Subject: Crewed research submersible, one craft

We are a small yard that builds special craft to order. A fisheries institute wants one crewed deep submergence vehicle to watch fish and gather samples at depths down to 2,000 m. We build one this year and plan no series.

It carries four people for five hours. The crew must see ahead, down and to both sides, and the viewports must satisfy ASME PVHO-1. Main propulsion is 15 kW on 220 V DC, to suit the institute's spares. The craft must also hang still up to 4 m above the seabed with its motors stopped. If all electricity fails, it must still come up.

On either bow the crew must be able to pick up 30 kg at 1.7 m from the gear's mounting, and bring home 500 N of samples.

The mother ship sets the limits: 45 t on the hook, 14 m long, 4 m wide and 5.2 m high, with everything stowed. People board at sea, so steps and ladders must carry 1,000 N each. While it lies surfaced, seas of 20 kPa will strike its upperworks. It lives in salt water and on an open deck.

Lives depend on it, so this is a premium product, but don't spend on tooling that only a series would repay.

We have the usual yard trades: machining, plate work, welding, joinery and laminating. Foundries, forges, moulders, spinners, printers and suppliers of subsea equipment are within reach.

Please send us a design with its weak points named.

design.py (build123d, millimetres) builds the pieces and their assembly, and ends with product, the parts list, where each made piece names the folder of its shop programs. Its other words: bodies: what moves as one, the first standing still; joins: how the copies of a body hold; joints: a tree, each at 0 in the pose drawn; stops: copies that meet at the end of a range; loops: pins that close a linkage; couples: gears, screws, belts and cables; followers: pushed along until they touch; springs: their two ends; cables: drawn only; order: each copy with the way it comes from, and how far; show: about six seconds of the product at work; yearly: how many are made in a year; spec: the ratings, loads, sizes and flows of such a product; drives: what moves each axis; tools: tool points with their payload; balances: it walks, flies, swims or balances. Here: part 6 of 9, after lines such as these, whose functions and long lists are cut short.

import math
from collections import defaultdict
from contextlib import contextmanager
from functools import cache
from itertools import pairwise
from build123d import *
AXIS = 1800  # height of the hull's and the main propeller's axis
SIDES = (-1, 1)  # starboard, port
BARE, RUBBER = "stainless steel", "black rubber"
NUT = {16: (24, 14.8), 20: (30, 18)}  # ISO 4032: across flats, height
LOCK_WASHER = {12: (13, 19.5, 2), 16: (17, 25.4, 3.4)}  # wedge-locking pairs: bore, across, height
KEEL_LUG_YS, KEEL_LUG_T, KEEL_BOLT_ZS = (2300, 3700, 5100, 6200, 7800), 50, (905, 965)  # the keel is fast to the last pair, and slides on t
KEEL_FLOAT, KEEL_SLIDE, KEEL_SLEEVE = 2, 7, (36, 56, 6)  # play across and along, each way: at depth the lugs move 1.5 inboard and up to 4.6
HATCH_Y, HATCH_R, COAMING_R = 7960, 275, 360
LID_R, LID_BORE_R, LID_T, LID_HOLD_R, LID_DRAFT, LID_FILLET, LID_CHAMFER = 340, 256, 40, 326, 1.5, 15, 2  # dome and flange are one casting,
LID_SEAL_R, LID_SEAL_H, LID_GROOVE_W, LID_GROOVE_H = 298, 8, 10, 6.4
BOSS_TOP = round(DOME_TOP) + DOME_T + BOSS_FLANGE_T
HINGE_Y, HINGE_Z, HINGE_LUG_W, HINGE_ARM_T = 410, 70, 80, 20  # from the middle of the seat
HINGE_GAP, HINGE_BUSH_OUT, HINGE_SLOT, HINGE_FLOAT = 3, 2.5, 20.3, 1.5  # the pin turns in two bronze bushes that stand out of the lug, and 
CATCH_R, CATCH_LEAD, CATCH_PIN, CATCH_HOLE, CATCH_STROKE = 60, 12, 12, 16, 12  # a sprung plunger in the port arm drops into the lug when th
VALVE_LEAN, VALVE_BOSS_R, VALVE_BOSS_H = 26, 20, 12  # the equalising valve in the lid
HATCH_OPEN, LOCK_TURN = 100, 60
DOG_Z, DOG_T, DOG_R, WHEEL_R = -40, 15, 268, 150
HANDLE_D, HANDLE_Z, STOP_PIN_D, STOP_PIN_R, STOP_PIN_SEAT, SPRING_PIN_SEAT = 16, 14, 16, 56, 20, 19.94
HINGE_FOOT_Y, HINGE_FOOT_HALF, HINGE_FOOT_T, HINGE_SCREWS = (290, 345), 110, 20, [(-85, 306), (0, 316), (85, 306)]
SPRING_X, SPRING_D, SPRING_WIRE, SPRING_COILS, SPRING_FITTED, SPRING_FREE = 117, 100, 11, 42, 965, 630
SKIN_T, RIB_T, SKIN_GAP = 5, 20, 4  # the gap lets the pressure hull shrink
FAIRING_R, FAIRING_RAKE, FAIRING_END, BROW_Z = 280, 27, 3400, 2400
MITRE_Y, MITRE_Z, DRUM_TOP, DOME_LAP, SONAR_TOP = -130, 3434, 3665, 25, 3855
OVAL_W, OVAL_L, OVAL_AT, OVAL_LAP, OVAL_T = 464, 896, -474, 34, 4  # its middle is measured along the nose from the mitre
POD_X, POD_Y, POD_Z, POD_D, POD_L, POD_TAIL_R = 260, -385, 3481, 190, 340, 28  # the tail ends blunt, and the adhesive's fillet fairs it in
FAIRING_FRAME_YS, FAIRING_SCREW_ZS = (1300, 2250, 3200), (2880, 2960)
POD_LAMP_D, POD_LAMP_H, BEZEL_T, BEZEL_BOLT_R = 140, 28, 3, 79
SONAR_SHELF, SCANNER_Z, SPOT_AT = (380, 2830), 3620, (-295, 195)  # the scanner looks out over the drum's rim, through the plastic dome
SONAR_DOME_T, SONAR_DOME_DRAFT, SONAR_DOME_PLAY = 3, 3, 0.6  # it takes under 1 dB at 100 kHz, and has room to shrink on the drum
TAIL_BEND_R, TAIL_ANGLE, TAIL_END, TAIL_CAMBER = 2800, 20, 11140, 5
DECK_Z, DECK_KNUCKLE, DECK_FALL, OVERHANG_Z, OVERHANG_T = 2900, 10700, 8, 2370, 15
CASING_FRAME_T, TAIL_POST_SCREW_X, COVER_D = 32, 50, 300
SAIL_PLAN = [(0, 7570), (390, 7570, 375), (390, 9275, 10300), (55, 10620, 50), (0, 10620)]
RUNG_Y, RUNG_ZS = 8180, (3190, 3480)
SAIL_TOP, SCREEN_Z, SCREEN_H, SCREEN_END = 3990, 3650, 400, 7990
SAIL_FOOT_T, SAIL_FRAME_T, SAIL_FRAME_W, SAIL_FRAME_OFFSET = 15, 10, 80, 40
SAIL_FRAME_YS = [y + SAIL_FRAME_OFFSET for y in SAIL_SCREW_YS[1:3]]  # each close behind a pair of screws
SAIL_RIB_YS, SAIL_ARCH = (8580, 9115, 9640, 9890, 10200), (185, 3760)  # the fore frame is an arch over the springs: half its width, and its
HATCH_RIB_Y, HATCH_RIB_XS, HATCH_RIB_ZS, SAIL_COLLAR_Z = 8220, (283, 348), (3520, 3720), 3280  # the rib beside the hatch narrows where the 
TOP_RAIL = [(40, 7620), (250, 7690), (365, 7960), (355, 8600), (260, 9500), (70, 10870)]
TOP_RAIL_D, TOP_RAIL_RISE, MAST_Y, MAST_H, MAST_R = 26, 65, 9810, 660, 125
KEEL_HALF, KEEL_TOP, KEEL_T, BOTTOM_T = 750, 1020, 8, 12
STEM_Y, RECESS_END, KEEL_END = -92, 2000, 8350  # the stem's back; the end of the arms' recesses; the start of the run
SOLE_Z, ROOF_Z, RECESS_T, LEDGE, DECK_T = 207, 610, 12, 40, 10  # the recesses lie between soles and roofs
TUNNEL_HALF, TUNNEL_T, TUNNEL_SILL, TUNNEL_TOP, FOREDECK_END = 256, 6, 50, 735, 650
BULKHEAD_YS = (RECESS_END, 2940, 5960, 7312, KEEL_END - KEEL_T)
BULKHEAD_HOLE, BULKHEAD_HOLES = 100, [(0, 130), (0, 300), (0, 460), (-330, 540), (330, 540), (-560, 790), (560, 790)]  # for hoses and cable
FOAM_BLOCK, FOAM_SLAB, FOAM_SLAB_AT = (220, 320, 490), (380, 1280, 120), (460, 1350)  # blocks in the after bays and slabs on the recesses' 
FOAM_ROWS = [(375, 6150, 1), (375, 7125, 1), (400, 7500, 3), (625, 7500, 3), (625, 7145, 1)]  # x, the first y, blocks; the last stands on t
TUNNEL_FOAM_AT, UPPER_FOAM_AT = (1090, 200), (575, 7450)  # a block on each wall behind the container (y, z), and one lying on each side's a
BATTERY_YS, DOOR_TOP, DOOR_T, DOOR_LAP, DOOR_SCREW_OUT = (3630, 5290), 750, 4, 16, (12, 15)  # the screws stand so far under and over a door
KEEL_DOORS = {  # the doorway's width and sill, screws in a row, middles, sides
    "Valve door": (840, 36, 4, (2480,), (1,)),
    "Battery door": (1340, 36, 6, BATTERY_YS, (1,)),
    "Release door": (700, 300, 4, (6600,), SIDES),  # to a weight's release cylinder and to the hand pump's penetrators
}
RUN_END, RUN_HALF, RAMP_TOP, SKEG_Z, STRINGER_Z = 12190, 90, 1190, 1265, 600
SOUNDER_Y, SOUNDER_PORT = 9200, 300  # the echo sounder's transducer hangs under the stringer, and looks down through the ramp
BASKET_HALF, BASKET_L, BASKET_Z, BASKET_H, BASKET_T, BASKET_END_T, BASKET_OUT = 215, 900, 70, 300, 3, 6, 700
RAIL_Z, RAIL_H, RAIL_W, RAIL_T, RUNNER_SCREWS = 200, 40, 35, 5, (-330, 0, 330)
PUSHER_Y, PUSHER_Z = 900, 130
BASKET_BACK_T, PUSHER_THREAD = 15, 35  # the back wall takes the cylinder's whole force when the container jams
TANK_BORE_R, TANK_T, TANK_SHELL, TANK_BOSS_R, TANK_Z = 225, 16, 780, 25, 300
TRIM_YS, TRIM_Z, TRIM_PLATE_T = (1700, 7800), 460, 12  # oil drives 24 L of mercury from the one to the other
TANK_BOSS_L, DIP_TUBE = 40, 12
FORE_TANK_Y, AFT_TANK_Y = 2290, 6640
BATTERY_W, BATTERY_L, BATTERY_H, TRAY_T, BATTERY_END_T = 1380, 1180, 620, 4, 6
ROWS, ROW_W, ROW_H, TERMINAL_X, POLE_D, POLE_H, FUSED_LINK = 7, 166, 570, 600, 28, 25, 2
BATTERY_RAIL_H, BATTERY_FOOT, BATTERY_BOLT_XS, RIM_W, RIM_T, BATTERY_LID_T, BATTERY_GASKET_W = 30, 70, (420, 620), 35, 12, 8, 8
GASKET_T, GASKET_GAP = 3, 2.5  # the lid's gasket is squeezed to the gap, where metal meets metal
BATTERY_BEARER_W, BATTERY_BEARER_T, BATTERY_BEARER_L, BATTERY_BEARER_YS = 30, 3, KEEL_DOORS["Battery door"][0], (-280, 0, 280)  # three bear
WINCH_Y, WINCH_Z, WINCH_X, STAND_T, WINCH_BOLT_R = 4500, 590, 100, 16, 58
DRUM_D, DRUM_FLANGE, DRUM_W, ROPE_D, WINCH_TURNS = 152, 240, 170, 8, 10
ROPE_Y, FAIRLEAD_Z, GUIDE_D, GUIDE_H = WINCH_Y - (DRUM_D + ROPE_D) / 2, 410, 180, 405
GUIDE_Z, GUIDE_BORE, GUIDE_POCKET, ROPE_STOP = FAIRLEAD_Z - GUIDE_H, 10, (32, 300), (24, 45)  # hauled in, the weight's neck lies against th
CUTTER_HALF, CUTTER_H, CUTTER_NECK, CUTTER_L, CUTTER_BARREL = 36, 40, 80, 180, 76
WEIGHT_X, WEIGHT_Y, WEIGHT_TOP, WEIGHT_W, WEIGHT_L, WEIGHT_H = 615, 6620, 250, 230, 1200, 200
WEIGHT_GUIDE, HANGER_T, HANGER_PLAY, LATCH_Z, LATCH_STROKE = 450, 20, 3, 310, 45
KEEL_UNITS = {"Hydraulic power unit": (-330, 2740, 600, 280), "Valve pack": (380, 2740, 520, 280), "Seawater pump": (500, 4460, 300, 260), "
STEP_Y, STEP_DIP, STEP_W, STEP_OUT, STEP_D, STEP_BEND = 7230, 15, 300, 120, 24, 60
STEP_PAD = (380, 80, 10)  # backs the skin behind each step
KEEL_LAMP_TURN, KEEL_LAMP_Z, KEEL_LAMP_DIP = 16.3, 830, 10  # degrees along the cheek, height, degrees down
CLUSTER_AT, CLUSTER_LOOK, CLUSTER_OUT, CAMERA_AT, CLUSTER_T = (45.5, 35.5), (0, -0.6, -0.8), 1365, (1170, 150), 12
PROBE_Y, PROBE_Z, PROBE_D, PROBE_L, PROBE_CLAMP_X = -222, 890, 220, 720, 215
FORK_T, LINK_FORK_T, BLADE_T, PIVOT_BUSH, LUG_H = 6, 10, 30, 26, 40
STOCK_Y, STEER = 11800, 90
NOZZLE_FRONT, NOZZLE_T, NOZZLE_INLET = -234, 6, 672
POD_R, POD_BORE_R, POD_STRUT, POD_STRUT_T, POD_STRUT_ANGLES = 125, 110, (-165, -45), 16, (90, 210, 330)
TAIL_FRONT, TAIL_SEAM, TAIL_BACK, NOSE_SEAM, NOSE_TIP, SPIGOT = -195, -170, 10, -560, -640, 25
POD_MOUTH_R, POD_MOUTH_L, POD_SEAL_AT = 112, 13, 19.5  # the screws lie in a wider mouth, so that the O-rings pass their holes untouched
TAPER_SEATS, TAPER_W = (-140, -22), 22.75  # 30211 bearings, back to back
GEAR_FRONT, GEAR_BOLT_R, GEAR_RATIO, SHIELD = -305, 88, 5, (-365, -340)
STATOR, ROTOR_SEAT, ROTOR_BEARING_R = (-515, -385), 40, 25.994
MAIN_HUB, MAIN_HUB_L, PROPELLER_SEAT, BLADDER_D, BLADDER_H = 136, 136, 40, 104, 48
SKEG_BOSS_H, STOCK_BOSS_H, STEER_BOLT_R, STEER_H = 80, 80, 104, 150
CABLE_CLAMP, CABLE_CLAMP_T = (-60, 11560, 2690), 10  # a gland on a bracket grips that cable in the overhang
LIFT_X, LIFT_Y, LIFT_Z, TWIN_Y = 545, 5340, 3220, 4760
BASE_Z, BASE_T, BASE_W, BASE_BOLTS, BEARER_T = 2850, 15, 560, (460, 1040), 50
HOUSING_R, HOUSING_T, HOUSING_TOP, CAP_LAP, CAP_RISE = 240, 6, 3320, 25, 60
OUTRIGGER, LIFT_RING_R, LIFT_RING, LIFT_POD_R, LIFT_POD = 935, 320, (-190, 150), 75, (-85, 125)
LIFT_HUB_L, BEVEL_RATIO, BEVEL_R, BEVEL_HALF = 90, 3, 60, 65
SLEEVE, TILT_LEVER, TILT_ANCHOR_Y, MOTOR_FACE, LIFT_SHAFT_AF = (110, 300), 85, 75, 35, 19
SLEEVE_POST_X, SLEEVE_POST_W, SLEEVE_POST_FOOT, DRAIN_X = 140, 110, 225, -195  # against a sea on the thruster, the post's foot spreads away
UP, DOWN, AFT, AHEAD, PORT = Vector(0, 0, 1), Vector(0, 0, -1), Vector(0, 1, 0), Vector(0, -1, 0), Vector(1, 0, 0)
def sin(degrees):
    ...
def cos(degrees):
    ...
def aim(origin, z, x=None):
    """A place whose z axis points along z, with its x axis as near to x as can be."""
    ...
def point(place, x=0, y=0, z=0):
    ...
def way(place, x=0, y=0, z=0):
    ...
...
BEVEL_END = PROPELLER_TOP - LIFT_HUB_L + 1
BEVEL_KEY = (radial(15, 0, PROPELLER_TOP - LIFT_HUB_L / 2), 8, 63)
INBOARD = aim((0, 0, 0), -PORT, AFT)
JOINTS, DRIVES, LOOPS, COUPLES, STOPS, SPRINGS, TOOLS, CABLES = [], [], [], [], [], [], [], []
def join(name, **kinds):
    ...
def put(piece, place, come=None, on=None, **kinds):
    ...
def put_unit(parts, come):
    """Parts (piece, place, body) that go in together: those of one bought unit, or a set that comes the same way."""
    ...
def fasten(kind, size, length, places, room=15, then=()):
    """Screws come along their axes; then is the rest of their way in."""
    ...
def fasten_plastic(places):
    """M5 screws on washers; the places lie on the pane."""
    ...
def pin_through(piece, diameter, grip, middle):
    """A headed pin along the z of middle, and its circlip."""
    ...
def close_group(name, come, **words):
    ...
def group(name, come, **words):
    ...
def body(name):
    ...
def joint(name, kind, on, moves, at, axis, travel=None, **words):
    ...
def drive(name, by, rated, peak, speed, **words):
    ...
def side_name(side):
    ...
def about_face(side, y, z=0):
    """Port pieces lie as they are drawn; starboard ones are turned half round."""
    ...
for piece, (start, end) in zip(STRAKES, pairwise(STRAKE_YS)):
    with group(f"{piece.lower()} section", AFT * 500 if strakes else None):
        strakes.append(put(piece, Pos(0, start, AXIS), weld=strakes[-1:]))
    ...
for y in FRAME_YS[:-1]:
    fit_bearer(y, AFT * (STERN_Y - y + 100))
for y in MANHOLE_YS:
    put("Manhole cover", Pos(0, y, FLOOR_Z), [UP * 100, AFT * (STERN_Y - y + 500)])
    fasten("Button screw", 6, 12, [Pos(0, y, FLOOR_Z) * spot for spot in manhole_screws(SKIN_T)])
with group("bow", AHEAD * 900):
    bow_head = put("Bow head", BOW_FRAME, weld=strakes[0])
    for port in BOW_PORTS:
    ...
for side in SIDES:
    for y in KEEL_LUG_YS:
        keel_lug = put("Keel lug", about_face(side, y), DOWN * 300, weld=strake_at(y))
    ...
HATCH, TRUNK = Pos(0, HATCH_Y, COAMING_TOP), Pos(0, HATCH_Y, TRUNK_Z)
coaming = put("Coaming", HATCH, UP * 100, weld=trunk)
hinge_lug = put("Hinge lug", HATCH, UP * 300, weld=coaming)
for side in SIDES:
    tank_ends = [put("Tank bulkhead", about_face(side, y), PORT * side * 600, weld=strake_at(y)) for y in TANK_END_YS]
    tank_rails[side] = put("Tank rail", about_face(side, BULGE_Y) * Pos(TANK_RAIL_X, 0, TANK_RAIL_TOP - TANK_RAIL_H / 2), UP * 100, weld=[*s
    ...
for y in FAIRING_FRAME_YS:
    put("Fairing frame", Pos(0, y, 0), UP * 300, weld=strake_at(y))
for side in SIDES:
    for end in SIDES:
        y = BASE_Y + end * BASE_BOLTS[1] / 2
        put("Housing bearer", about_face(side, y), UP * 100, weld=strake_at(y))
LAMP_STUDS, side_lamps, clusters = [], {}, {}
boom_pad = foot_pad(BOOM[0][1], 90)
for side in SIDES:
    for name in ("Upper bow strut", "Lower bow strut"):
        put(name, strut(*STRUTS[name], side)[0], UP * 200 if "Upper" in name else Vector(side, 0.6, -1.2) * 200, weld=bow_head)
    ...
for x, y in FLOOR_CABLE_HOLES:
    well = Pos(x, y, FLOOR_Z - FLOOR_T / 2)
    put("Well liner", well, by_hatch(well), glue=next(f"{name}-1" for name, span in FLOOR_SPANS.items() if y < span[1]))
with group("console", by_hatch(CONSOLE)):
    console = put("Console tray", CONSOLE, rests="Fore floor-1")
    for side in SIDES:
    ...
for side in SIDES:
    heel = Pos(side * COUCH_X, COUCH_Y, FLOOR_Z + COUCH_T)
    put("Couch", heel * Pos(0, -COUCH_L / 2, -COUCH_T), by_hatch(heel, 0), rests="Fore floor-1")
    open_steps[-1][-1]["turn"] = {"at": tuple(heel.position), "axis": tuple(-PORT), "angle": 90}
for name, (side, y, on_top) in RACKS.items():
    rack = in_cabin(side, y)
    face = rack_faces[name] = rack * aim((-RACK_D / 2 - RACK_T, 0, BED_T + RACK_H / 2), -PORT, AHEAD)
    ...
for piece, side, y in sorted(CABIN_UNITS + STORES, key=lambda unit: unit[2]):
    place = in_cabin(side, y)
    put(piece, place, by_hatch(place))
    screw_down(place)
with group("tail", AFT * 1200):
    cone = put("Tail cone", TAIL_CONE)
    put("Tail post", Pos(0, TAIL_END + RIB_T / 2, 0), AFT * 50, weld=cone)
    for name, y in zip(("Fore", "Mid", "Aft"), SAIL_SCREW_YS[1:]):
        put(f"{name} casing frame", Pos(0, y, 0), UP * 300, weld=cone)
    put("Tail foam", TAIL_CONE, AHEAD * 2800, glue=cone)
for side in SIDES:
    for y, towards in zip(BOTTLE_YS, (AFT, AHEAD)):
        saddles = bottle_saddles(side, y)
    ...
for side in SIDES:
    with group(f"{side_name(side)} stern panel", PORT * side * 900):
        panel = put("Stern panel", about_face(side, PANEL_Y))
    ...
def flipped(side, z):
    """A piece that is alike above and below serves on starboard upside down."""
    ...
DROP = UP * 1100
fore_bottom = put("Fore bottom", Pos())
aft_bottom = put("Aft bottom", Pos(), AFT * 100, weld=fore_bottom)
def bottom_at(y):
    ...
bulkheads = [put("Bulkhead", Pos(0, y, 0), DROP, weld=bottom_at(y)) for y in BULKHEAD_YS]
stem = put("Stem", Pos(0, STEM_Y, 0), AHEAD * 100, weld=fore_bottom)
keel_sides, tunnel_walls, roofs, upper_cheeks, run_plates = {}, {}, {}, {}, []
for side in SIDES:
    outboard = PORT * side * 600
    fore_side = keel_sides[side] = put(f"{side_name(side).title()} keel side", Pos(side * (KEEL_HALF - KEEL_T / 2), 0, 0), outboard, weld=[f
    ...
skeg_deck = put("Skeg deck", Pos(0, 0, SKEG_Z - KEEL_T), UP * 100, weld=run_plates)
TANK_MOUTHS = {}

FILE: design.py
def tank_end(name, rim, out, on, dip=None):
    """A head and its boss, with a tube that reaches up or down inside, or else a plug."""
    crown = aim(rim + out * TANK_DEPTH, out, dip)
    with group(name, out * 100):
        head = put("Tank head", crown * Rot(180, 0, 0), weld=on)
        boss = put("Tank boss", crown, out * 60, weld=head)
        put("Dip tube" if dip else "Tank plug", crown, out * -60, weld=boss)
    TANK_MOUTHS[name] = crown * Pos(0, 0, TANK_BOSS_L)


put("Pusher bracket", Pos(0, PUSHER_Y, 0), DROP, weld=fore_bottom)
for side in SIDES:
    put("Container rail", aim((side * TUNNEL_HALF, STEM_Y + RAIL_L / 2, RAIL_Z), -PORT * side, AFT), [AFT * 5, -PORT * side * 60, AHEAD * 1100], weld=tunnel_walls[side])
for y in BATTERY_YS:
    for end in SIDES:
        put("Battery rail", about_face(end, y) * Pos(0, BATTERY_BOLT_Y - 32, BOTTOM_T + BATTERY_RAIL_H / 2), DROP, weld=aft_bottom)
    level = Pos(0, y, BOTTOM_T + BATTERY_RAIL_H / 2)
    sill = put("Battery bearer", level * Pos((BATTERY_W + BATTERY_BEARER_W) / 2, 0, 0) * Rot(0, 0, 90), DROP, weld=aft_bottom)
    for along in BATTERY_BEARER_YS:
        put("Battery bearer", level * Pos((BATTERY_W - BATTERY_BEARER_L) / 2, along, 0), DROP, weld=[aft_bottom, sill])
WINCH = aim((WINCH_X + STAND_T, WINCH_Y, WINCH_Z), -PORT, AHEAD)
put("Fairlead", Pos(0, ROPE_Y, FAIRLEAD_Z), DROP, weld=put("Winch stand", WINCH, DROP, weld=aft_bottom))
CUTTER = Pos(0, ROPE_Y, FAIRLEAD_Z + RIB_T)
put("Rope cutter", CUTTER, DROP)
fasten("Cap screw", 8, 55, [CUTTER * Pos(0, 0, CUTTER_H) * spot for spot in CUTTER_SCREWS], 600)
LATCHES = {side: aim((side * WEIGHT_X, WEIGHT_Y - 1.5 * HANGER_T - HANGER_PLAY, LATCH_Z), AFT) for side in SIDES}
shelves = {}
for side in SIDES:
    with group(f"{side_name(side)} weight shelf", DROP):
        middle = Pos(side * WEIGHT_X, WEIGHT_Y, WEIGHT_TOP)
        shelves[side] = put("Weight shelf", middle, weld=[keel_sides[side], *bulkheads[2:4]])
        for spot in GUIDE_RODS:
            put("Weight guide", middle * Pos(*spot), DOWN * 50, weld=shelves[side])
        for end in SIDES:
            put("Weight hanger", middle * Pos(0, end * (HANGER_T + HANGER_PLAY), LATCH_Z - WEIGHT_TOP), UP * 50, weld=shelves[side])
for name, middle in (("fore", Pos(0, FORE_TANK_Y, 0) * Rot(0, 0, 90)), ("aft", Pos(0, AFT_TANK_Y, 0))):
    saddles = [put("Tank saddle", middle * Pos(0, end * TANK_SHELL / 3, 0), DROP, weld=bottom_at(middle.position.Y)) for end in SIDES]
    with group(f"{name} compensating tank", DROP):
        shell = put("Tank shell", middle * aim((0, -TANK_SHELL / 2, TANK_Z), AFT), weld=saddles)
        for end, part, dip in ((-1, "water inlet", DOWN), (1, "blind end", None)):
            tank_end(f"{name} {part}", point(middle, 0, end * TANK_SHELL / 2, TANK_Z), way(middle, y=end), shell, dip)
PUSHER = aim((0, PUSHER_Y, PUSHER_Z), AHEAD)
pusher = put_unit([("Container cylinder", PUSHER, "hull"), ("Container rod", PUSHER, "container")], [AFT * 130, DROP])
for place in ram_screws(PUSHER):
    fasten("Cap screw", 8, 25, [place], then=[PORT * 2 * place.position.X * (place.position.Z < PUSHER_Z) + UP, DROP])
for name, y, outward in zip(("fore", "aft"), TRIM_YS, (AHEAD, AFT)):
    with group(f"{name} trim tank", DROP):
        plate = put("Trim tank plate", Pos(0, y, 0), weld=bottom_at(y))
        for out, part, dip in ((outward, "mercury inlet", DOWN), (-outward, "oil inlet", UP)):
            tank_end(f"{name} {part}", Vector(0, y, TRIM_Z) + out * TRIM_PLATE_T / 2, out, plate, dip)

keel_lamps = {}
for side in SIDES:
    foot = on_cheek(KEEL_LAMP_TURN, KEEL_LAMP_Z, side)
    out = way(foot, z=1)
    keel_lamps[side] = aim(foot.position, out, out.cross(UP) * side * cos(KEEL_LAMP_DIP) + DOWN * sin(KEEL_LAMP_DIP))
    put("Lamp bracket", keel_lamps[side], out * 100, weld=upper_cheeks[side])
probe_clamps = [aim((side * PROBE_CLAMP_X, PROBE_Y, PROBE_Z), PORT, AFT) for side in SIDES]
for place in probe_clamps:
    put("Probe clamp", place, AHEAD * 100, weld=stem)

for y, bulkhead in zip(BULKHEAD_YS, bulkheads):
    for x, z in BULKHEAD_HOLES[-2:]:  # the cable ducts
        put("Bulkhead grommet", aim((x, y + KEEL_T / 2, z), AFT), [AFT * 15, UP * 300], snap=bulkhead)
SKEG_BOSS = Pos(0, STOCK_Y, SKEG_Z)
skeg_boss = put("Skeg boss", SKEG_BOSS, UP * 100, weld=skeg_deck)
SOUNDER = aim((0, SOUNDER_Y, STRINGER_Z), DOWN)
put("Sonar head", SOUNDER, DOWN * 650)
put("Nut M20", Pos(0, SOUNDER_Y, STRINGER_Z + KEEL_T), DROP)

# The sample container
with body("container"):
    with group("basket", AHEAD * 1100):
        middle = Pos(0, BASKET_Y + BASKET_L / 2, BASKET_Z)
        basket = put("Basket", middle)
        put("Basket back", middle * Pos(0, BASKET_BACK - BASKET_L / 2, 0), AFT * 50, weld=basket)
        grille = put("Basket grille", middle * Pos(0, BASKET_END_T - BASKET_L / 2, 0), AHEAD * 50, weld=basket)
        put("Grille frame", middle * Pos(0, -BASKET_L / 2, 0), AHEAD * 50, weld=grille)
        for side in SIDES:
            put("Runner", middle * aim((side * (BASKET_HALF + RUNNER_W / 2), 0, RAIL_Z - BASKET_Z), -PORT * side, AFT), PORT * side * 50)
            fasten("Button screw", 8, 20, [middle * aim((side * (BASKET_HALF - BASKET_T), y, RAIL_Z - BASKET_Z), -PORT * side) for y in RUNNER_SCREWS], then=[UP * 300])
    put("Nut M16", PUSHER * Pos(0, 0, PUSHER_REACH + BASKET_BACK_T), [AHEAD * 40, DROP])
joint("container", "slide", "hull", "container", PUSHER.position, AHEAD, (0, BASKET_OUT))
drive("container", pusher, 10000, 17000, 50)
STOPS += [{"joint": "container", "at": at, "between": pusher} for at in (0, BASKET_OUT)]

# Pumps and valves
for name, (x, y, _, _) in KEEL_UNITS.items():
    put(name, Pos(x, y, BOTTOM_T), DROP)
fasten("Cap screw", 10, 20, keel_unit_screws(BOTTOM_T + 10), 1000)

# The winch, and the guide weight that holds the craft at its height over the seabed
winch = put_unit([("Winch motor", WINCH, "hull"), ("Winch shaft", WINCH, "drum")], [PORT * 200, DROP])
fasten("Cap screw", 10, 30, [WINCH * Pos(0, 0, STAND_T) * spot for spot in winch_screws()], then=[DROP])
with body("drum"):
    put("Key 12x100", WINCH * winch_key(), [AHEAD * 30, DROP])
    drum = put("Rope drum", WINCH * Pos(0, 0, STAND_T + 5), [-PORT * 200, DROP])
    put("End washer", WINCH * Pos(0, 0, STAND_T + DRUM_W + 1), -PORT * 100)
    put("Lock washer M12", WINCH * Pos(0, 0, STAND_T + DRUM_W + 7), -PORT * 50)
    fasten("Cap screw", 12, 30, [WINCH * Pos(0, 0, STAND_T + DRUM_W + 9)], then=[DROP])
with body("guide weight"), group("guide weight", DOWN * 500):
    guide_weight = put("Guide weight", Pos(0, ROPE_Y, GUIDE_Z))
    put("Rope stop", Pos(0, ROPE_Y, GUIDE_Z), DOWN * GUIDE_H, rests=guide_weight)
ROPE_PER_DEGREE = math.pi * (DRUM_D + ROPE_D) / 360
joint("winch", "hinge", "hull", "drum", WINCH.position, PORT, (0, 360 * WINCH_TURNS))  # 5 m of rope, which is drawn only from the drum down
joint("guide rope", "cord", "hull", "guide weight", (0, ROPE_Y, FAIRLEAD_Z), DOWN, (0, 360 * WINCH_TURNS * ROPE_PER_DEGREE))
drive("winch", winch, 300, 300, 140, brake=True)
COUPLES.append({"follows": "guide rope", "drive": "winch", "ratio": ROPE_PER_DEGREE, "drum": drum})
CABLES.append({"d": ROPE_D, "finish": BARE, "through": [[on, (0, ROPE_Y, z), tuple(DOWN)] for on, z in (("hull", WINCH_Z), ("hull", FAIRLEAD_Z), ("guide weight", GUIDE_Z + pocket_cone(ROPE_D / 2) - ROPE_STOP[1]))]})

# The drop weights hang on the rods of their release cylinders
for side in SIDES:
    weight, latch = f"{side_name(side)} weight", f"{side_name(side)} release"
    middle = Pos(side * WEIGHT_X, WEIGHT_Y, WEIGHT_TOP)
    with body(weight), group(weight, DOWN * 400):
        slab = put("Drop weight", middle)
        eye = put("Weight eye", middle, UP * 50, weld=slab)
    release = put_unit([("Release cylinder", LATCHES[side], "hull"), ("Release rod", LATCHES[side], latch)], [AHEAD * 80, DROP])
    fasten("Cap screw", 8, 30, ram_screws(LATCHES[side]), 120, [DROP])
    joint(latch, "slide", "hull", latch, LATCHES[side].position, AHEAD, (0, LATCH_STROKE))
    joint(weight, "slide", "hull", weight, middle.position, DOWN, (0, WEIGHT_TOP + 100), after={latch: LATCH_STROKE}, comes_out=True, holds_by=[release[1], eye])  # it falls free
    drive(latch, release, 10000, 10700, 30)
    STOPS += [*[{"joint": latch, "at": at, "between": release} for at in (0, LATCH_STROKE)], {"joint": weight, "at": 0, "between": [slab, shelves[side]]}]

# The keel's foam
for side in SIDES:
    put("Foam slab", Pos(side * FOAM_SLAB_AT[0], FOAM_SLAB_AT[1], ROOF_Z + RECESS_T), DROP, glue=roofs[side])
    put("Foam block", Pos(side * (TUNNEL_HALF - FOAM_BLOCK[0] / 2), *TUNNEL_FOAM_AT), DROP, glue=tunnel_walls[side])
    foam_rows = [
        [put("Foam block", Pos(side * x, y + k * (FOAM_BLOCK[1] + 5), z), DROP, glue=under) for k in range(count)]
        for x, y, count, z, under in [*[(*row, BOTTOM_T, aft_bottom) for row in FOAM_ROWS[:-1]], (*FOAM_ROWS[-1], WEIGHT_TOP + DECK_T, shelves[side])]
    ]
    put("Foam block", aim((side * UPPER_FOAM_AT[0], UPPER_FOAM_AT[1], BOTTOM_T + FOAM_BLOCK[2] + FOAM_BLOCK[0] / 2), AFT, UP), DROP, glue=foam_rows[-2][:2])

close_group("keel", DOWN * 1500)
fasten("Hex bolt", 20, 40, [aim((side * KEEL_HALF, KEEL_LUG_YS[-1], z), PORT * side) for side in SIDES for z in KEEL_BOLT_ZS])
for place in [aim((side * (KEEL_HALF - KEEL_T - KEEL_FLOAT), y, z), PORT * side) for side in SIDES for y in KEEL_LUG_YS[:-1] for z in KEEL_BOLT_ZS]:
    put("Keel sleeve", place, way(place, z=40))
    fasten("Hex bolt", 20, 50, [place * Pos(0, 0, SLEEVE_L + KEEL_SLEEVE[2])])

# The batteries are filled with oil, and slide in on their rails from port
BATTERY_Z = BOTTOM_T + BATTERY_RAIL_H
BATTERY_TOP = BATTERY_H + RIM_T + GASKET_GAP + BATTERY_LID_T
for name, y in zip(("fore", "aft"), BATTERY_YS):
    box = Pos(0, y, BATTERY_Z)
    with group(f"{name} battery", PORT * 1600):
        tray = put("Battery tray", box)
        ends = [put("Battery end", about_face(end, y, BATTERY_Z) * Pos(0, BATTERY_L / 2, 0), AFT * end * 100, weld=tray) for end in SIDES]
        put("Battery rim", box * Pos(0, 0, BATTERY_H), UP * 100, weld=[tray, *ends])
        for row in range(ROWS):
            put("Cell row", box * Pos(0, (row - (ROWS - 1) / 2) * ROW_W, TRAY_T), UP * 800, rests=tray)
        put("Battery fuse", box * row_link(FUSED_LINK), UP * 100)
        fasten("Hex bolt", 10, 16, [box * row_link(FUSED_LINK) * Pos(0, end * ROW_W / 2, 5) for end in SIDES])
        for piece, z in (("Battery gasket", 0), ("Battery spacer", 0), ("Battery lid", GASKET_GAP)):
            put(piece, box * Pos(0, 0, BATTERY_H + RIM_T + z), UP * 100)
        put_unit([("Button screw M8x20", box * Pos(*spot, BATTERY_TOP)) for spot in lid_screws()], UP * 40)
        for piece, spot in (*[("Battery bladder", spot) for spot in BATTERY_BLADDERS], *[("Cable gland", spot) for spot in BATTERY_GLANDS]):
            put(piece, box * Pos(*spot, BATTERY_TOP), UP * 50)
    fasten("Hex bolt", 12, 30, [box * Pos(x, end * BATTERY_BOLT_Y, BATTERY_END_T) for x in BATTERY_BOLT_XS for end in SIDES], then=[PORT * 500])

# The stern drive is built up in its nozzle, and lowered onto the skeg
POD, STOCK = aim((0, STOCK_Y, AXIS), AFT), Pos(0, STOCK_Y, AXIS)
MOTOR_HOUSING = POD * Rot(0, 0, -90)  # its gland looks up
put("Stock bush", SKEG_BOSS * Pos(0, 0, SKEG_BOSS_H), UP * 100, press=skeg_boss)


def in_pod(z, turned_round=False):
    return POD * Pos(0, 0, z) * Rot(180 * turned_round, 0, 0)


def key_in(seat, width, length):
    return put(f"Key {width}x{length}", seat, way(seat, z=30))

with body("nozzle"), group("stern drive", UP * 300):
    liner = put("Nozzle liner", in_pod(NOZZLE_FRONT + NOZZLE_T))
    nozzle = put("Nozzle skin", in_pod(NOZZLE_FRONT), AHEAD * 600, weld=liner)
    stock = put("Stock", STOCK, UP * 150, weld=[nozzle, liner])
    put("Pintle", STOCK * Rot(180, 0, 0), DOWN * 150, weld=[nozzle, liner])
    put("Cable conduit", STOCK, [DOWN * 70, AHEAD * 300], weld=stock)
    with group("pod tail", AFT * 600):
        pod_tail = put("Pod tail", POD)
        for degrees in POD_STRUT_ANGLES:
            put("Pod strut", POD * Rot(0, 0, degrees), way(POD * Rot(0, 0, degrees), x=50), weld=[pod_tail, liner])
    tapers = [in_pod(TAPER_SEATS[0], True), in_pod(TAPER_SEATS[1])]
    put("Taper bearing cup", tapers[1], AFT * 400, press=pod_tail)
    put("Taper bearing cup", tapers[0], AHEAD * 200, press=pod_tail)
    with body("main propeller"):
        with group("propeller shaft", AFT * 700):
            shaft = put("Propeller shaft", POD)
            put("Taper bearing cone", tapers[1], AHEAD * 300, press=shaft)
        put("Taper bearing cone", tapers[0], AHEAD * 200, press=shaft)
        put("Lock nut", in_pod(NUT_FACE, True), AHEAD * 200)
        put("Key 14x56", POD * SHAFT_KEYS[0][0], [PORT * 12, AHEAD * 200])
    with group("seal cover", AFT * 400):
        seal_cover = put("Seal cover", in_pod(TAIL_BACK))
        put("Shaft seal", in_pod(TAIL_BACK), AHEAD * 50, press=seal_cover)
        put("O-ring 96x2", in_pod(TAIL_BACK - 4.35), AHEAD * 50)
    fasten("Cap screw", 8, 30, [POD * spot for spot in cover_bolts(TAIL_BACK + 14)], 300)
    _, carrier, sun = put_unit([("Gearbox case", POD), ("Gearbox carrier", POD, "main propeller"), ("Gearbox sun", POD, "main rotor")], AHEAD * 200)
    join(carrier, press=shaft)  # a light fit; the key carries the torque
    fasten("Cap screw", 8, 130, [POD * spot for spot in gear_bolts(GEAR_FRONT)])
    put("O-ring 213x4", in_pod(TAIL_SEAM - POD_SEAL_AT), AHEAD * 200)
    housing = put("Motor housing", MOTOR_HOUSING, AHEAD * 300)
    fasten("Button screw", 8, 25, [POD * spot for spot in seam_screws(TAIL_SEAM - 8)], then=[AHEAD * 500])
    stator = put("Main stator", POD, AHEAD * 250, press=housing)
    with body("main rotor"), group("main rotor", AHEAD * 400):
        rotor_shaft = put("Rotor shaft", POD, press=sun)  # a light fit; the key carries the torque
        rotor = put("Main rotor", in_pod(STATOR[0] + 5), AHEAD * 250, press=rotor_shaft)
        outer_rings = []
        for z, come in ((SHIELD[0], AFT), (NOSE_BEARING, AHEAD)):
            outer, inner = put_unit([("Rotor bearing outer", in_pod(z), "nozzle"), ("Rotor bearing inner", in_pod(z))], come * 120)
            join(inner, press=rotor_shaft)
            outer_rings.append(outer)
        put("Tachometer", in_pod(SHIELD[0] + 16), AFT * 120, "nozzle", glue=housing)  # its pair leaves in the cable's chamber
        key_in(POD * ROTOR_KEY[0], *ROTOR_KEY[1:])
    with group("pod nose", AHEAD * 100):
        pod_nose = put("Pod nose", POD, press=outer_rings[1])
        put("O-ring 213x4", in_pod(NOSE_SEAM + POD_SEAL_AT), AFT * 50)
    join(housing, press=outer_rings[0])
    fasten("Button screw", 8, 25, [POD * spot for spot in seam_screws(NOSE_SEAM + 8)])
    put("Pod bladder", in_pod(BLADDER_SEAT, True), AHEAD * 100)
    put("Cable gland", MOTOR_HOUSING * POD_GLAND, [UP * 15, PORT * 80, AHEAD * 500])
    with body("main propeller"):
        put("Key 14x110", POD * SHAFT_KEYS[1][0], [PORT * 20, AFT * 400])
        put("Main propeller", in_pod(PROPELLER_SEAT + MAIN_HUB_L / 2), AFT * 400)
        put("Propeller cap", in_pod(SHAFT_END + 2), AFT * 300)
        put("Lock washer M16", in_pod(SHAFT_END + 32), AFT * 200)
        fasten("Cap screw", 16, 60, [in_pod(SHAFT_END + 32 + LOCK_WASHER[16][2])], 200)

# The keel's doors
for door, (*_, middles, sides) in KEEL_DOORS.items():
    for side in sides:
        for y in middles:
            put(door, about_face(side, y) * Pos(KEEL_HALF, 0, 0), PORT * side * 100)
            fasten("Button screw", 8, 12, [aim((side * (KEEL_HALF + DOOR_T), y + along, z), PORT * side) for along, z in door_screws(door)])

# The casing comes down over the coaming and the steering stock
with group("casing", UP * 900):
    overhang = put("Overhang floor", Pos(0, 0, OVERHANG_Z))
    casing_sides = [put(f"{side_name(side).title()} casing side", Pos(), PORT * side * 200, weld=overhang) for side in SIDES]
    stock_boss = put("Stock boss", Pos(0, STOCK_Y, OVERHANG_Z + OVERHANG_T), UP * 600, weld=overhang)
    put("Cable bracket", Pos(*CABLE_CLAMP), UP * 600, weld=overhang)
    put("Cable gland", aim(CABLE_CLAMP, AHEAD), AHEAD * 30)
    deck = put("Deck", Pos(), UP * 300, weld=casing_sides)
    anchors = [put("Spring anchor", Pos(side * (HINGE_GRIP - HINGE_ARM_T) / 2, SPRING_YS[1], 0), UP * 100, weld=deck) for side in SIDES]
    anchor_pin = put("Spring pin", aim((0, SPRING_YS[1], SPRING_Z), PORT), PORT * 300, press=anchors)
    put("Stock bush", aim((0, STOCK_Y, OVERHANG_Z + OVERHANG_T), DOWN), DOWN * 120, press=stock_boss)
fasten("Cap screw", 10, 30, [Pos(side * TAIL_POST_SCREW_X, TAIL_END + RIB_T / 2, OVERHANG_Z + OVERHANG_T) for side in SIDES], 500)

# The steering actuator goes in through the deck
with body("nozzle"):
    put("Key 14x140", STOCK * STOCK_KEY[0], [PORT * 20, UP * 400])
steering = put_unit([("Steering actuator", STOCK * Pos(0, 0, STEER_Z)), ("Steering hub", STOCK * Pos(0, 0, STEER_Z), "nozzle")], UP * 500)
fasten("Cap screw", 12, 40, [STOCK * spot for spot in steer_screws(STEER_Z + 16)], 400)
put("Deck cover", COVER, UP * 50)
fasten("Button screw", 6, 12, cover_screws(SKIN_T))
joint("steering", "hinge", "hull", "nozzle", STOCK.position, UP, (-STEER, STEER))
joint("main propeller", "hinge", "nozzle", "main propeller", point(POD, z=TAPER_SEATS[1]), AFT)
joint("main rotor", "hinge", "nozzle", "main rotor", point(POD, z=SHIELD[0]), AFT)
COUPLES.append({"follows": "main rotor", "drive": "main propeller", "ratio": GEAR_RATIO, "between": [sun, carrier], "unit": True})
drive("steering", steering, 1500, 1500, 8, brake=True)
drive("main propeller", [stator, rotor], 360, 540, 2200)

# Once the cabin is fitted out the lid is turned home under its lugs, and its hinge is screwed on
with group("hatch", UP * 600, turn={"at": tuple(HATCH.position), "axis": tuple(UP), "angle": LOCK_TURN}):
    with body("hatch"):
        lid = put("Lid dome", HATCH)
        put("Valve boss", HATCH * LID_VALVE, way(LID_VALVE, z=60), weld=lid)
        put("Equalising valve", HATCH * LID_VALVE * Pos(0, 0, VALVE_BOSS_H), way(LID_VALVE, z=120))
        spindle_top = HATCH * Pos(0, 0, BOSS_TOP)
        boss = put("Spindle boss", spindle_top, UP * 150, weld=lid)
        lock_stops = [put("Dowel 16x60", spindle_top * spot * Pos(0, 0, -STOP_PIN_SEAT), UP * 60, press=boss) for spot in stop_pins()]
        put("Lid seal", HATCH * Pos(0, 0, LID_GROOVE_H / 2), DOWN * 50, glue=lid)
    with body("hatch lock"):
        with group("spindle", UP * 400):
            spindle = put("Hatch spindle", spindle_top)
            handle = put("Hatch handle", spindle_top * Pos(0, 0, HANDLE_Z), PORT * 300, weld=spindle)
            spindle_seal = put("O-ring 25x3", spindle_top * Pos(0, 0, -22), DOWN * 300)
        put("Spindle sleeve", HATCH * Pos(0, 0, DOG_Z), DOWN * 300)
        put("Locking wheel", HATCH * Pos(0, 0, DOG_Z), DOWN * 300)
        fasten("Set screw", 8, 25, [HATCH * radial(38, 90, DOG_Z - DOG_T / 2)], then=[DOWN * 100])
        put("Nut M20", HATCH * Pos(0, 0, DOG_Z - DOG_T - NUT[20][1]), DOWN * 60)
for side in SIDES:
    bush_in(hinge_lug, HATCH * aim((side * (HINGE_LUG_W / 2 + HINGE_BUSH_OUT - PIVOT_BUSH_L / 2), HINGE_Y, HINGE_Z), PORT * side))
with body("hatch"):
    with group("hatch hinge", UP * 200):
        hinge_foot = put("Hinge foot", HATCH * Pos(0, 0, LID_T))
        arms = [put("Hinge arm", HATCH * Pos(side * (HINGE_GRIP - HINGE_ARM_T) / 2, 0, 0), UP * 50, weld=hinge_foot) for side in SIDES]
        spring_pin = put("Spring pin", HATCH * aim((0, *SPRING_PIN), PORT), PORT * 300, press=arms)
    fasten("Cap screw", 12, 40, [HATCH * Pos(*spot, LID_T + HINGE_FOOT_T) for spot in HINGE_SCREWS])
    pin_through("Hinge pin", 20, HINGE_GRIP, HATCH * aim((0, HINGE_Y, HINGE_Z), PORT))
    catch_seat = HATCH * aim((HINGE_GRIP / 2, *CATCH), PORT)
    catch = put_unit([("Catch barrel", catch_seat), ("Catch plunger", catch_seat, "hatch catch")], PORT * 50)
joint("hatch", "hinge", "hull", "hatch", point(HATCH, 0, HINGE_Y, HINGE_Z), -PORT, (0, HATCH_OPEN), after={"hatch lock": LOCK_TURN})
joint("hatch lock", "hinge", "hatch", "hatch lock", point(spindle_top, z=-10), UP, (0, LOCK_TURN), holds_by=[spindle_seal, boss])  # when locked, the lid's seal also loads the wheel's arms against the lugs
joint("hatch catch", "slide", "hatch", "hatch catch", catch_seat.position, -PORT, (-1, CATCH_STROKE))
FOLLOWERS = [{"joint": "hatch catch", "between": [catch[1], hinge_lug], "toward": 1}]  # its spring lies inside the barrel
STOPS += [{"joint": "hatch catch", "at": at, "between": catch} for at in (-1, CATCH_STROKE)]
STOPS += [{"joint": "hatch", "at": 0, "between": [lid, coaming]}, {"joint": "hatch", "at": HATCH_OPEN, "between": [spring_pin, hinge_lug]}]
STOPS += [{"joint": "hatch lock", "at": turn, "between": [handle, pin]} for turn, pin in zip((0, LOCK_TURN), lock_stops)]

# The hatch's springs, and the sail round them
for side in SIDES:
    spring = put("Hatch spring", aim((side * SPRING_X, SPRING_YS[0] - HOOK_REACH, SPRING_Z), AFT, UP), PORT * side * 100)
    SPRINGS.append({"copy": spring, "from": ["hatch", (side * SPRING_X, SPRING_YS[0], SPRING_Z)], "to": ["hull", (side * SPRING_X, SPRING_YS[1], SPRING_Z)]})
    for on, pin, y in zip(("hatch", "hull"), (spring_pin, anchor_pin), SPRING_YS):
        put("Circlip 20", aim((side * (SPRING_CLIP + 0.05), y, SPRING_Z), PORT * side), PORT * side * 20, on, snap=pin)
with group("sail", UP * 900):
    foot = put("Sail foot", Pos(0, 0, DECK_Z))
    sail_sides = [put(f"{side_name(side).title()} sail side", Pos(), PORT * side * 200, weld=foot) for side in SIDES]
    collar = put("Sail collar", Pos(0, 0, SAIL_COLLAR_Z), UP * 800, weld=sail_sides)
    for piece, plan, length, out in (("Step pad", SAIL_IN, STEP_PAD[0], -1), ("Step", SAIL_PLAN, STEP_W, 1)):
        fore, aft = (half_width(plan, RUNG_Y + end * length / 2) + 0.2 * (out > 0) for end in SIDES)
        for side, wall in zip(SIDES, sail_sides):
            for z in RUNG_ZS:
                put(piece, aim((side * (fore + aft) / 2, RUNG_Y, z), (side * length, fore - aft, 0), AFT), PORT * side * 50 if out > 0 else [-PORT * side * 150, UP * 1000], weld=wall)
    sail_frames = [put(f"{name} sail frame", Pos(0, y, 0), UP * 1100, weld=[foot, *sail_sides]) for name, y in zip(("Fore", "Aft"), SAIL_FRAME_YS)]
    for side, wall in zip(SIDES, sail_sides):
        sail_frames.append(put("Hatch rib", about_face(side, HATCH_RIB_Y), [-PORT * side * 30, UP * 1100], weld=[foot, wall, collar]))
        for y in SAIL_RIB_YS:
            outward = Vector(side * SAIL_FRAME_T, half_width(SAIL_IN, y - SAIL_FRAME_T / 2) - sail_frame_half(y), 0)
            sail_frames.append(put("Sail rib", aim((side * half_width(SAIL_IN, y), y, 0), UP, outward), UP * 1100, weld=[foot, wall]))
    top = put("Sail top", Pos(0, 0, SAIL_TOP), UP * 100, weld=[*sail_sides, *sail_frames])
    for (x0, y0), (x1, y1) in pairwise(TOP_RAIL[2:]):
        for side in SIDES:
            put("Rail post", Pos(side * (3 * x0 + x1) / 4, (3 * y0 + y1) / 4, SAIL_TOP), UP * 50, weld=top)
    join(put("Port top rail", Pos(0, 0, SAIL_TOP), UP * 100, weld=top), weld=put("Starboard top rail", Pos(0, 0, SAIL_TOP), UP * 100, weld=top))
    mast = Pos(0, MAST_Y, SAIL_TOP)
    rods = [put("Mast rod", mast * spot, UP * 100, weld=top) for spot in ring_of(MAST_R, 4, 45)]
    for level in (1, 2, 3):
        put("Mast ring", mast * Pos(0, 0, level * MAST_H / 3), UP * MAST_H, weld=rods)
    put("Beacon", mast, UP * (MAST_H + 100))
    put("Nut M20", mast * Pos(0, 0, -KEEL_T - NUT[20][1]), DOWN * 1200)
    for side in SIDES:
        put("Windscreen", flipped(side, SCREEN_Z), Vector(side, -1, 0) * 100)
        fasten_plastic([flipped(side, SCREEN_Z) * spot for spot in screen_screws(SKIN_T)])
for spot in sail_screws(DECK_Z + SAIL_FOOT_T):
    put("Cap screw M16x60", spot, [UP * 780, -PORT * spot.position.X, AFT * (HATCH_Y - spot.position.Y), UP * 700])

# The sonar fairing
with group("fairing", UP * 700):
    nose = put("Fairing nose", Pos())
    wrapper = [put("Fairing side", Pos(x, 0, 0), AFT * 100, weld=nose) for x in (0, FAIRING_R + FAIRING_IN)]
    put("Fairing end", Pos(0, FAIRING_END, 0), AFT * 100, weld=wrapper)
    brow = Pos(0, 0, BROW_Z)
    put("Brow plate", brow, DOWN * 100, weld=nose)
    shelves = [Pos(0, *SONAR_SHELF), Pos(0, MITRE_Y, SCANNER_Z)]
    put("Sonar shelf", shelves[0], UP * 900, weld=wrapper)
    drum = put("Sonar drum", Pos(), UP * 300, weld=nose)
    put("Scanner shelf", shelves[1], UP * 200, weld=drum)
    put("Fairing crown", Pos(), UP * 300, weld=wrapper)
    put("Fairing foam", Pos(), DOWN * 700, glue=wrapper)
    put("Sonar head", shelves[0], [UP * 60, AFT * 400, DOWN * 700])
    put("Sonar head", shelves[1], UP * 300)
    for shelf in shelves:
        put("Nut M20", shelf * Pos(0, 0, -KEEL_T - NUT[20][1]), [DOWN * 150, AFT * 900, DOWN * 1200])
    put("Sonar dome", SONAR_DOME, UP * 300)
    fasten_plastic(dome_screws(dome_skirt(DRUM_TOP - DOME_LAP / 2 - 5)[0] + SONAR_DOME_T))
    put("Sonar window", Pos(), -NOSE.y_dir * 200)
    fasten_plastic(oval_screws(FAIRING_R + OVAL_T))
    for side in SIDES:
        lamp_pod = put(f"{side_name(side).title()} lamp pod", Pos(), PORT * side * 200, glue=drum)
        for place in bezel_screws(side, 0):
            put("Pod insert", place, AHEAD * 20, press=lamp_pod)  # knurled, and set hot
        put("Pod lamp", aim((side * POD_X, POD_Y + POD_LAMP_H, POD_Z), AHEAD), AHEAD * 100)
        put("Lamp bezel", aim((side * POD_X, POD_Y, POD_Z), AHEAD, UP), AHEAD * 50)
        fasten("Button screw", 5, 16, bezel_screws(side, BEZEL_T))
    put("Spot lamp", brow * Pos(*SPOT_AT, -KEEL_T), DOWN * 50)
    fasten("Cap screw", 10, 20, [brow * Pos(*SPOT_AT, 0)], 5, [-PORT * 100])
fasten("Button screw", 10, 20, [Pos(0, y, 0) * spot for y in FAIRING_FRAME_YS for spot in fairing_screws(FAIRING_R)])

# The vertical units
lift_units = {}
for side in SIDES:
    name = side_name(side)
    tilt, wheel, rotor = f"{name} tilt", f"{name} lift", f"{name} lift rotor"
    unit, twin = (about_face(side, y, LIFT_Z) * Pos(LIFT_X, 0, 0) for y in (LIFT_Y, TWIN_Y))
    along, pod, out = unit * ALONG_OUTRIGGER, unit * Pos(OUTRIGGER, 0, 0), PORT * side
    anchor, eye = (along * Pos(*spot, LEVER_X) for spot in ((TILT_ANCHOR_Y, BASE_TOP + LUG_H), (TILT_LEVER, 0)))
    lift_units[side], middle = (unit, twin), Pos(side * LIFT_X, BASE_Y, BASE_Z + BASE_T)
    with group(f"{name} vertical unit", UP * 200):
        base = put("Housing base", Pos(side * LIFT_X, BASE_Y, 0) * flipped(side, BASE_Z + BASE_T / 2))
        lug = put("Ram lug", aim(anchor.position, UP, AFT), UP * 100, weld=base)
        bush_in(lug, anchor)
        put("Compensator drum", twin, UP * 200, weld=base)
        drum = put("Motor drum", unit, UP * 200, weld=base)
        sleeve = put("Outrigger sleeve", along, out * 200, weld=[drum, put("Sleeve post", unit * Pos(SLEEVE_POST_X, 0, 0), UP * 500, weld=base)])
        put("Outrigger bush", along * Pos(0, 0, SLEEVE[1]), out * 100, press=sleeve)
        put("Stock bush", along * Pos(0, 0, SLEEVE[0]) * Rot(180, 0, 0), [-out * 100, UP * 200], press=sleeve)
        with body(tilt), group(f"{name} thruster", out * 400):
            lift_pod = put("Lift pod", pod)
            gussets = [put("Lift gusset", pod * Rot(0, 0, a), way(pod * Rot(0, 0, a), x=50), weld=lift_pod) for a in (0, 120, 240)]
            ring = put("Lift ring", pod, DOWN * 400, weld=gussets)
            outrigger = put("Outrigger", along, -out * 350, weld=[lift_pod, ring])
            _, pinion, bevel_wheel = put_unit([("Bevel gearbox", pod), ("Bevel pinion", pod * INBOARD, rotor), ("Bevel wheel", pod, wheel)], UP * 500)
            fasten("Cap screw", 6, 30, [pod * spot for spot in bevel_screws(LIFT_POD[0])], 150)
            put("Pod knob", pod, UP * 200)
            fasten("Button screw", 8, 25, [pod * spot for spot in knob_screws(LIFT_POD_R)])
            lift_shaft = put("Lift shaft", along * Pos(0, 0, LIFT_SHAFT[0]), -out * 950, rotor, press=pinion)  # the hexagon slides into its socket
            with body(wheel):
                put("Key 8x63", pod * BEVEL_KEY[0], [out * 20, DOWN * 150])
                put("Lift propeller", pod * Pos(0, 0, PROPELLER_TOP - LIFT_HUB_L / 2), DOWN * 200)
                put("End washer", pod * aim((0, 0, BEVEL_END - 1), DOWN), DOWN * 50)
                put("Lock washer M12", pod * aim((0, 0, BEVEL_END - 7), DOWN), DOWN * 50)
                fasten("Cap screw", 12, 30, [pod * aim((0, 0, BEVEL_END - 9), DOWN)])
        with body(tilt):
            with group(f"{name} tilt lever", [-out * 130, UP * 250]):
                lever = put("Tilt lever", along)
                bush_in(lever, eye)
            for spot in LEVER_PINS:
                put("Dowel 12x24", along * spot * Pos(0, 0, -24), [way(along * spot, z=30), -out * 130, *([way(unit, y=-80)] if spot is LEVER_PINS[2] else []), UP * 300], press=[lever, outrigger])
        hang_ram(tilt, "Tilt", "hull", tilt, along * Pos(0, 0, LEVER_X), anchor, eye, [way(unit, y=60), UP * 600], 10)
        with group(f"{name} lift motor", [-out * 48, UP * 600]):
            put("Motor stand", unit)
            motor = put_unit([("Lift motor", along * Pos(0, 0, MOTOR_FACE)), ("Lift rotor", along * Pos(0, 0, MOTOR_FACE), rotor)], -out * 50)
            fasten("Cap screw", 8, 25, [along * spot for spot in motor_screws(MOTOR_FACE + DECK_T)])
        join(motor[1], press=lift_shaft)  # the hexagon slides into its socket
        fasten("Cap screw", 10, 25, [unit * Pos(*spot, BASE_TOP + DECK_T) for spot in STAND_SCREWS], 500)
        put("Oil compensator", twin * Pos(0, 0, BASE_TOP), UP * 500)
        fasten("Cap screw", 10, 25, [middle * spot for spot in compensator_screws(10)], 500)
        for housing in (unit, twin):
            put("Housing cap", housing * HOUSING_CAP, UP * 100)
            fasten("Button screw", 6, 12, [housing * spot for spot in cap_screws(HOUSING_R + 4.2)])
            for spot in HOUSING_GLANDS:
                put("Cable gland", housing * spot, way(housing * spot, z=30))
    fasten("Hex bolt", 16, 40, [middle * spot for spot in corners(*BASE_BOLTS)])
    joint(wheel, "hinge", tilt, wheel, point(pod, z=-40), UP)
    joint(rotor, "hinge", tilt, rotor, point(pod * INBOARD, z=26), out)
    COUPLES.append({"follows": rotor, "drive": wheel, "ratio": BEVEL_RATIO, "between": [pinion, bevel_wheel], "unit": True})
    drive(wheel, motor, 85, 120, 1900, **{"with": tilt})

# Lamps, cameras and instruments
put("Water probe", aim((0, PROBE_Y, PROBE_Z), PORT), PORT * 800)
fasten("Set screw", 10, 20, [place * spot for place in probe_clamps for spot in PROBE_SCREWS])
cameras = {}

for side in SIDES:
    fit_lamp(keel_lamps[side] * LAMP_SEAT, KEEL_T)
    fit_lamp(side_lamps[side] * LAMP_SEAT, KEEL_T)
    front = Rot(0 if side > 0 else 180, 0, 0) * Pos(0, 0, CLUSTER_T / 2)
    fit_lamp(clusters[side] * Pos(CLUSTER_OUT, 0, 0) * front, CLUSTER_T, "Lamp cowl", COWL_H)
    put("Flash unit", LAMP_STUDS[-1], way(LAMP_STUDS[-1], z=100))
    mount = clusters[side] * Pos(*CAMERA_AT, 0) * front
    cameras[side] = mount * Pos(0, 0, -CLUSTER_T) * Rot(180, 0, 0)
    put("Camera", cameras[side], way(cameras[side], z=200))
    fasten("Cap screw", 8, 25, [mount * spot for spot in camera_screws()], 2)
put("Sonar head", PINGER * aim((0, 0, PINGER_Z), AHEAD), way(PINGER, y=-100))
put("Nut M20", PINGER * aim((0, DECK_T, PINGER_Z), AFT), way(PINGER, y=50))
put("Boom", Pos(), UP * 200, weld=boom_pad)

# The manipulators are built up on the bench, and slid into their recesses
arm_frames = {}
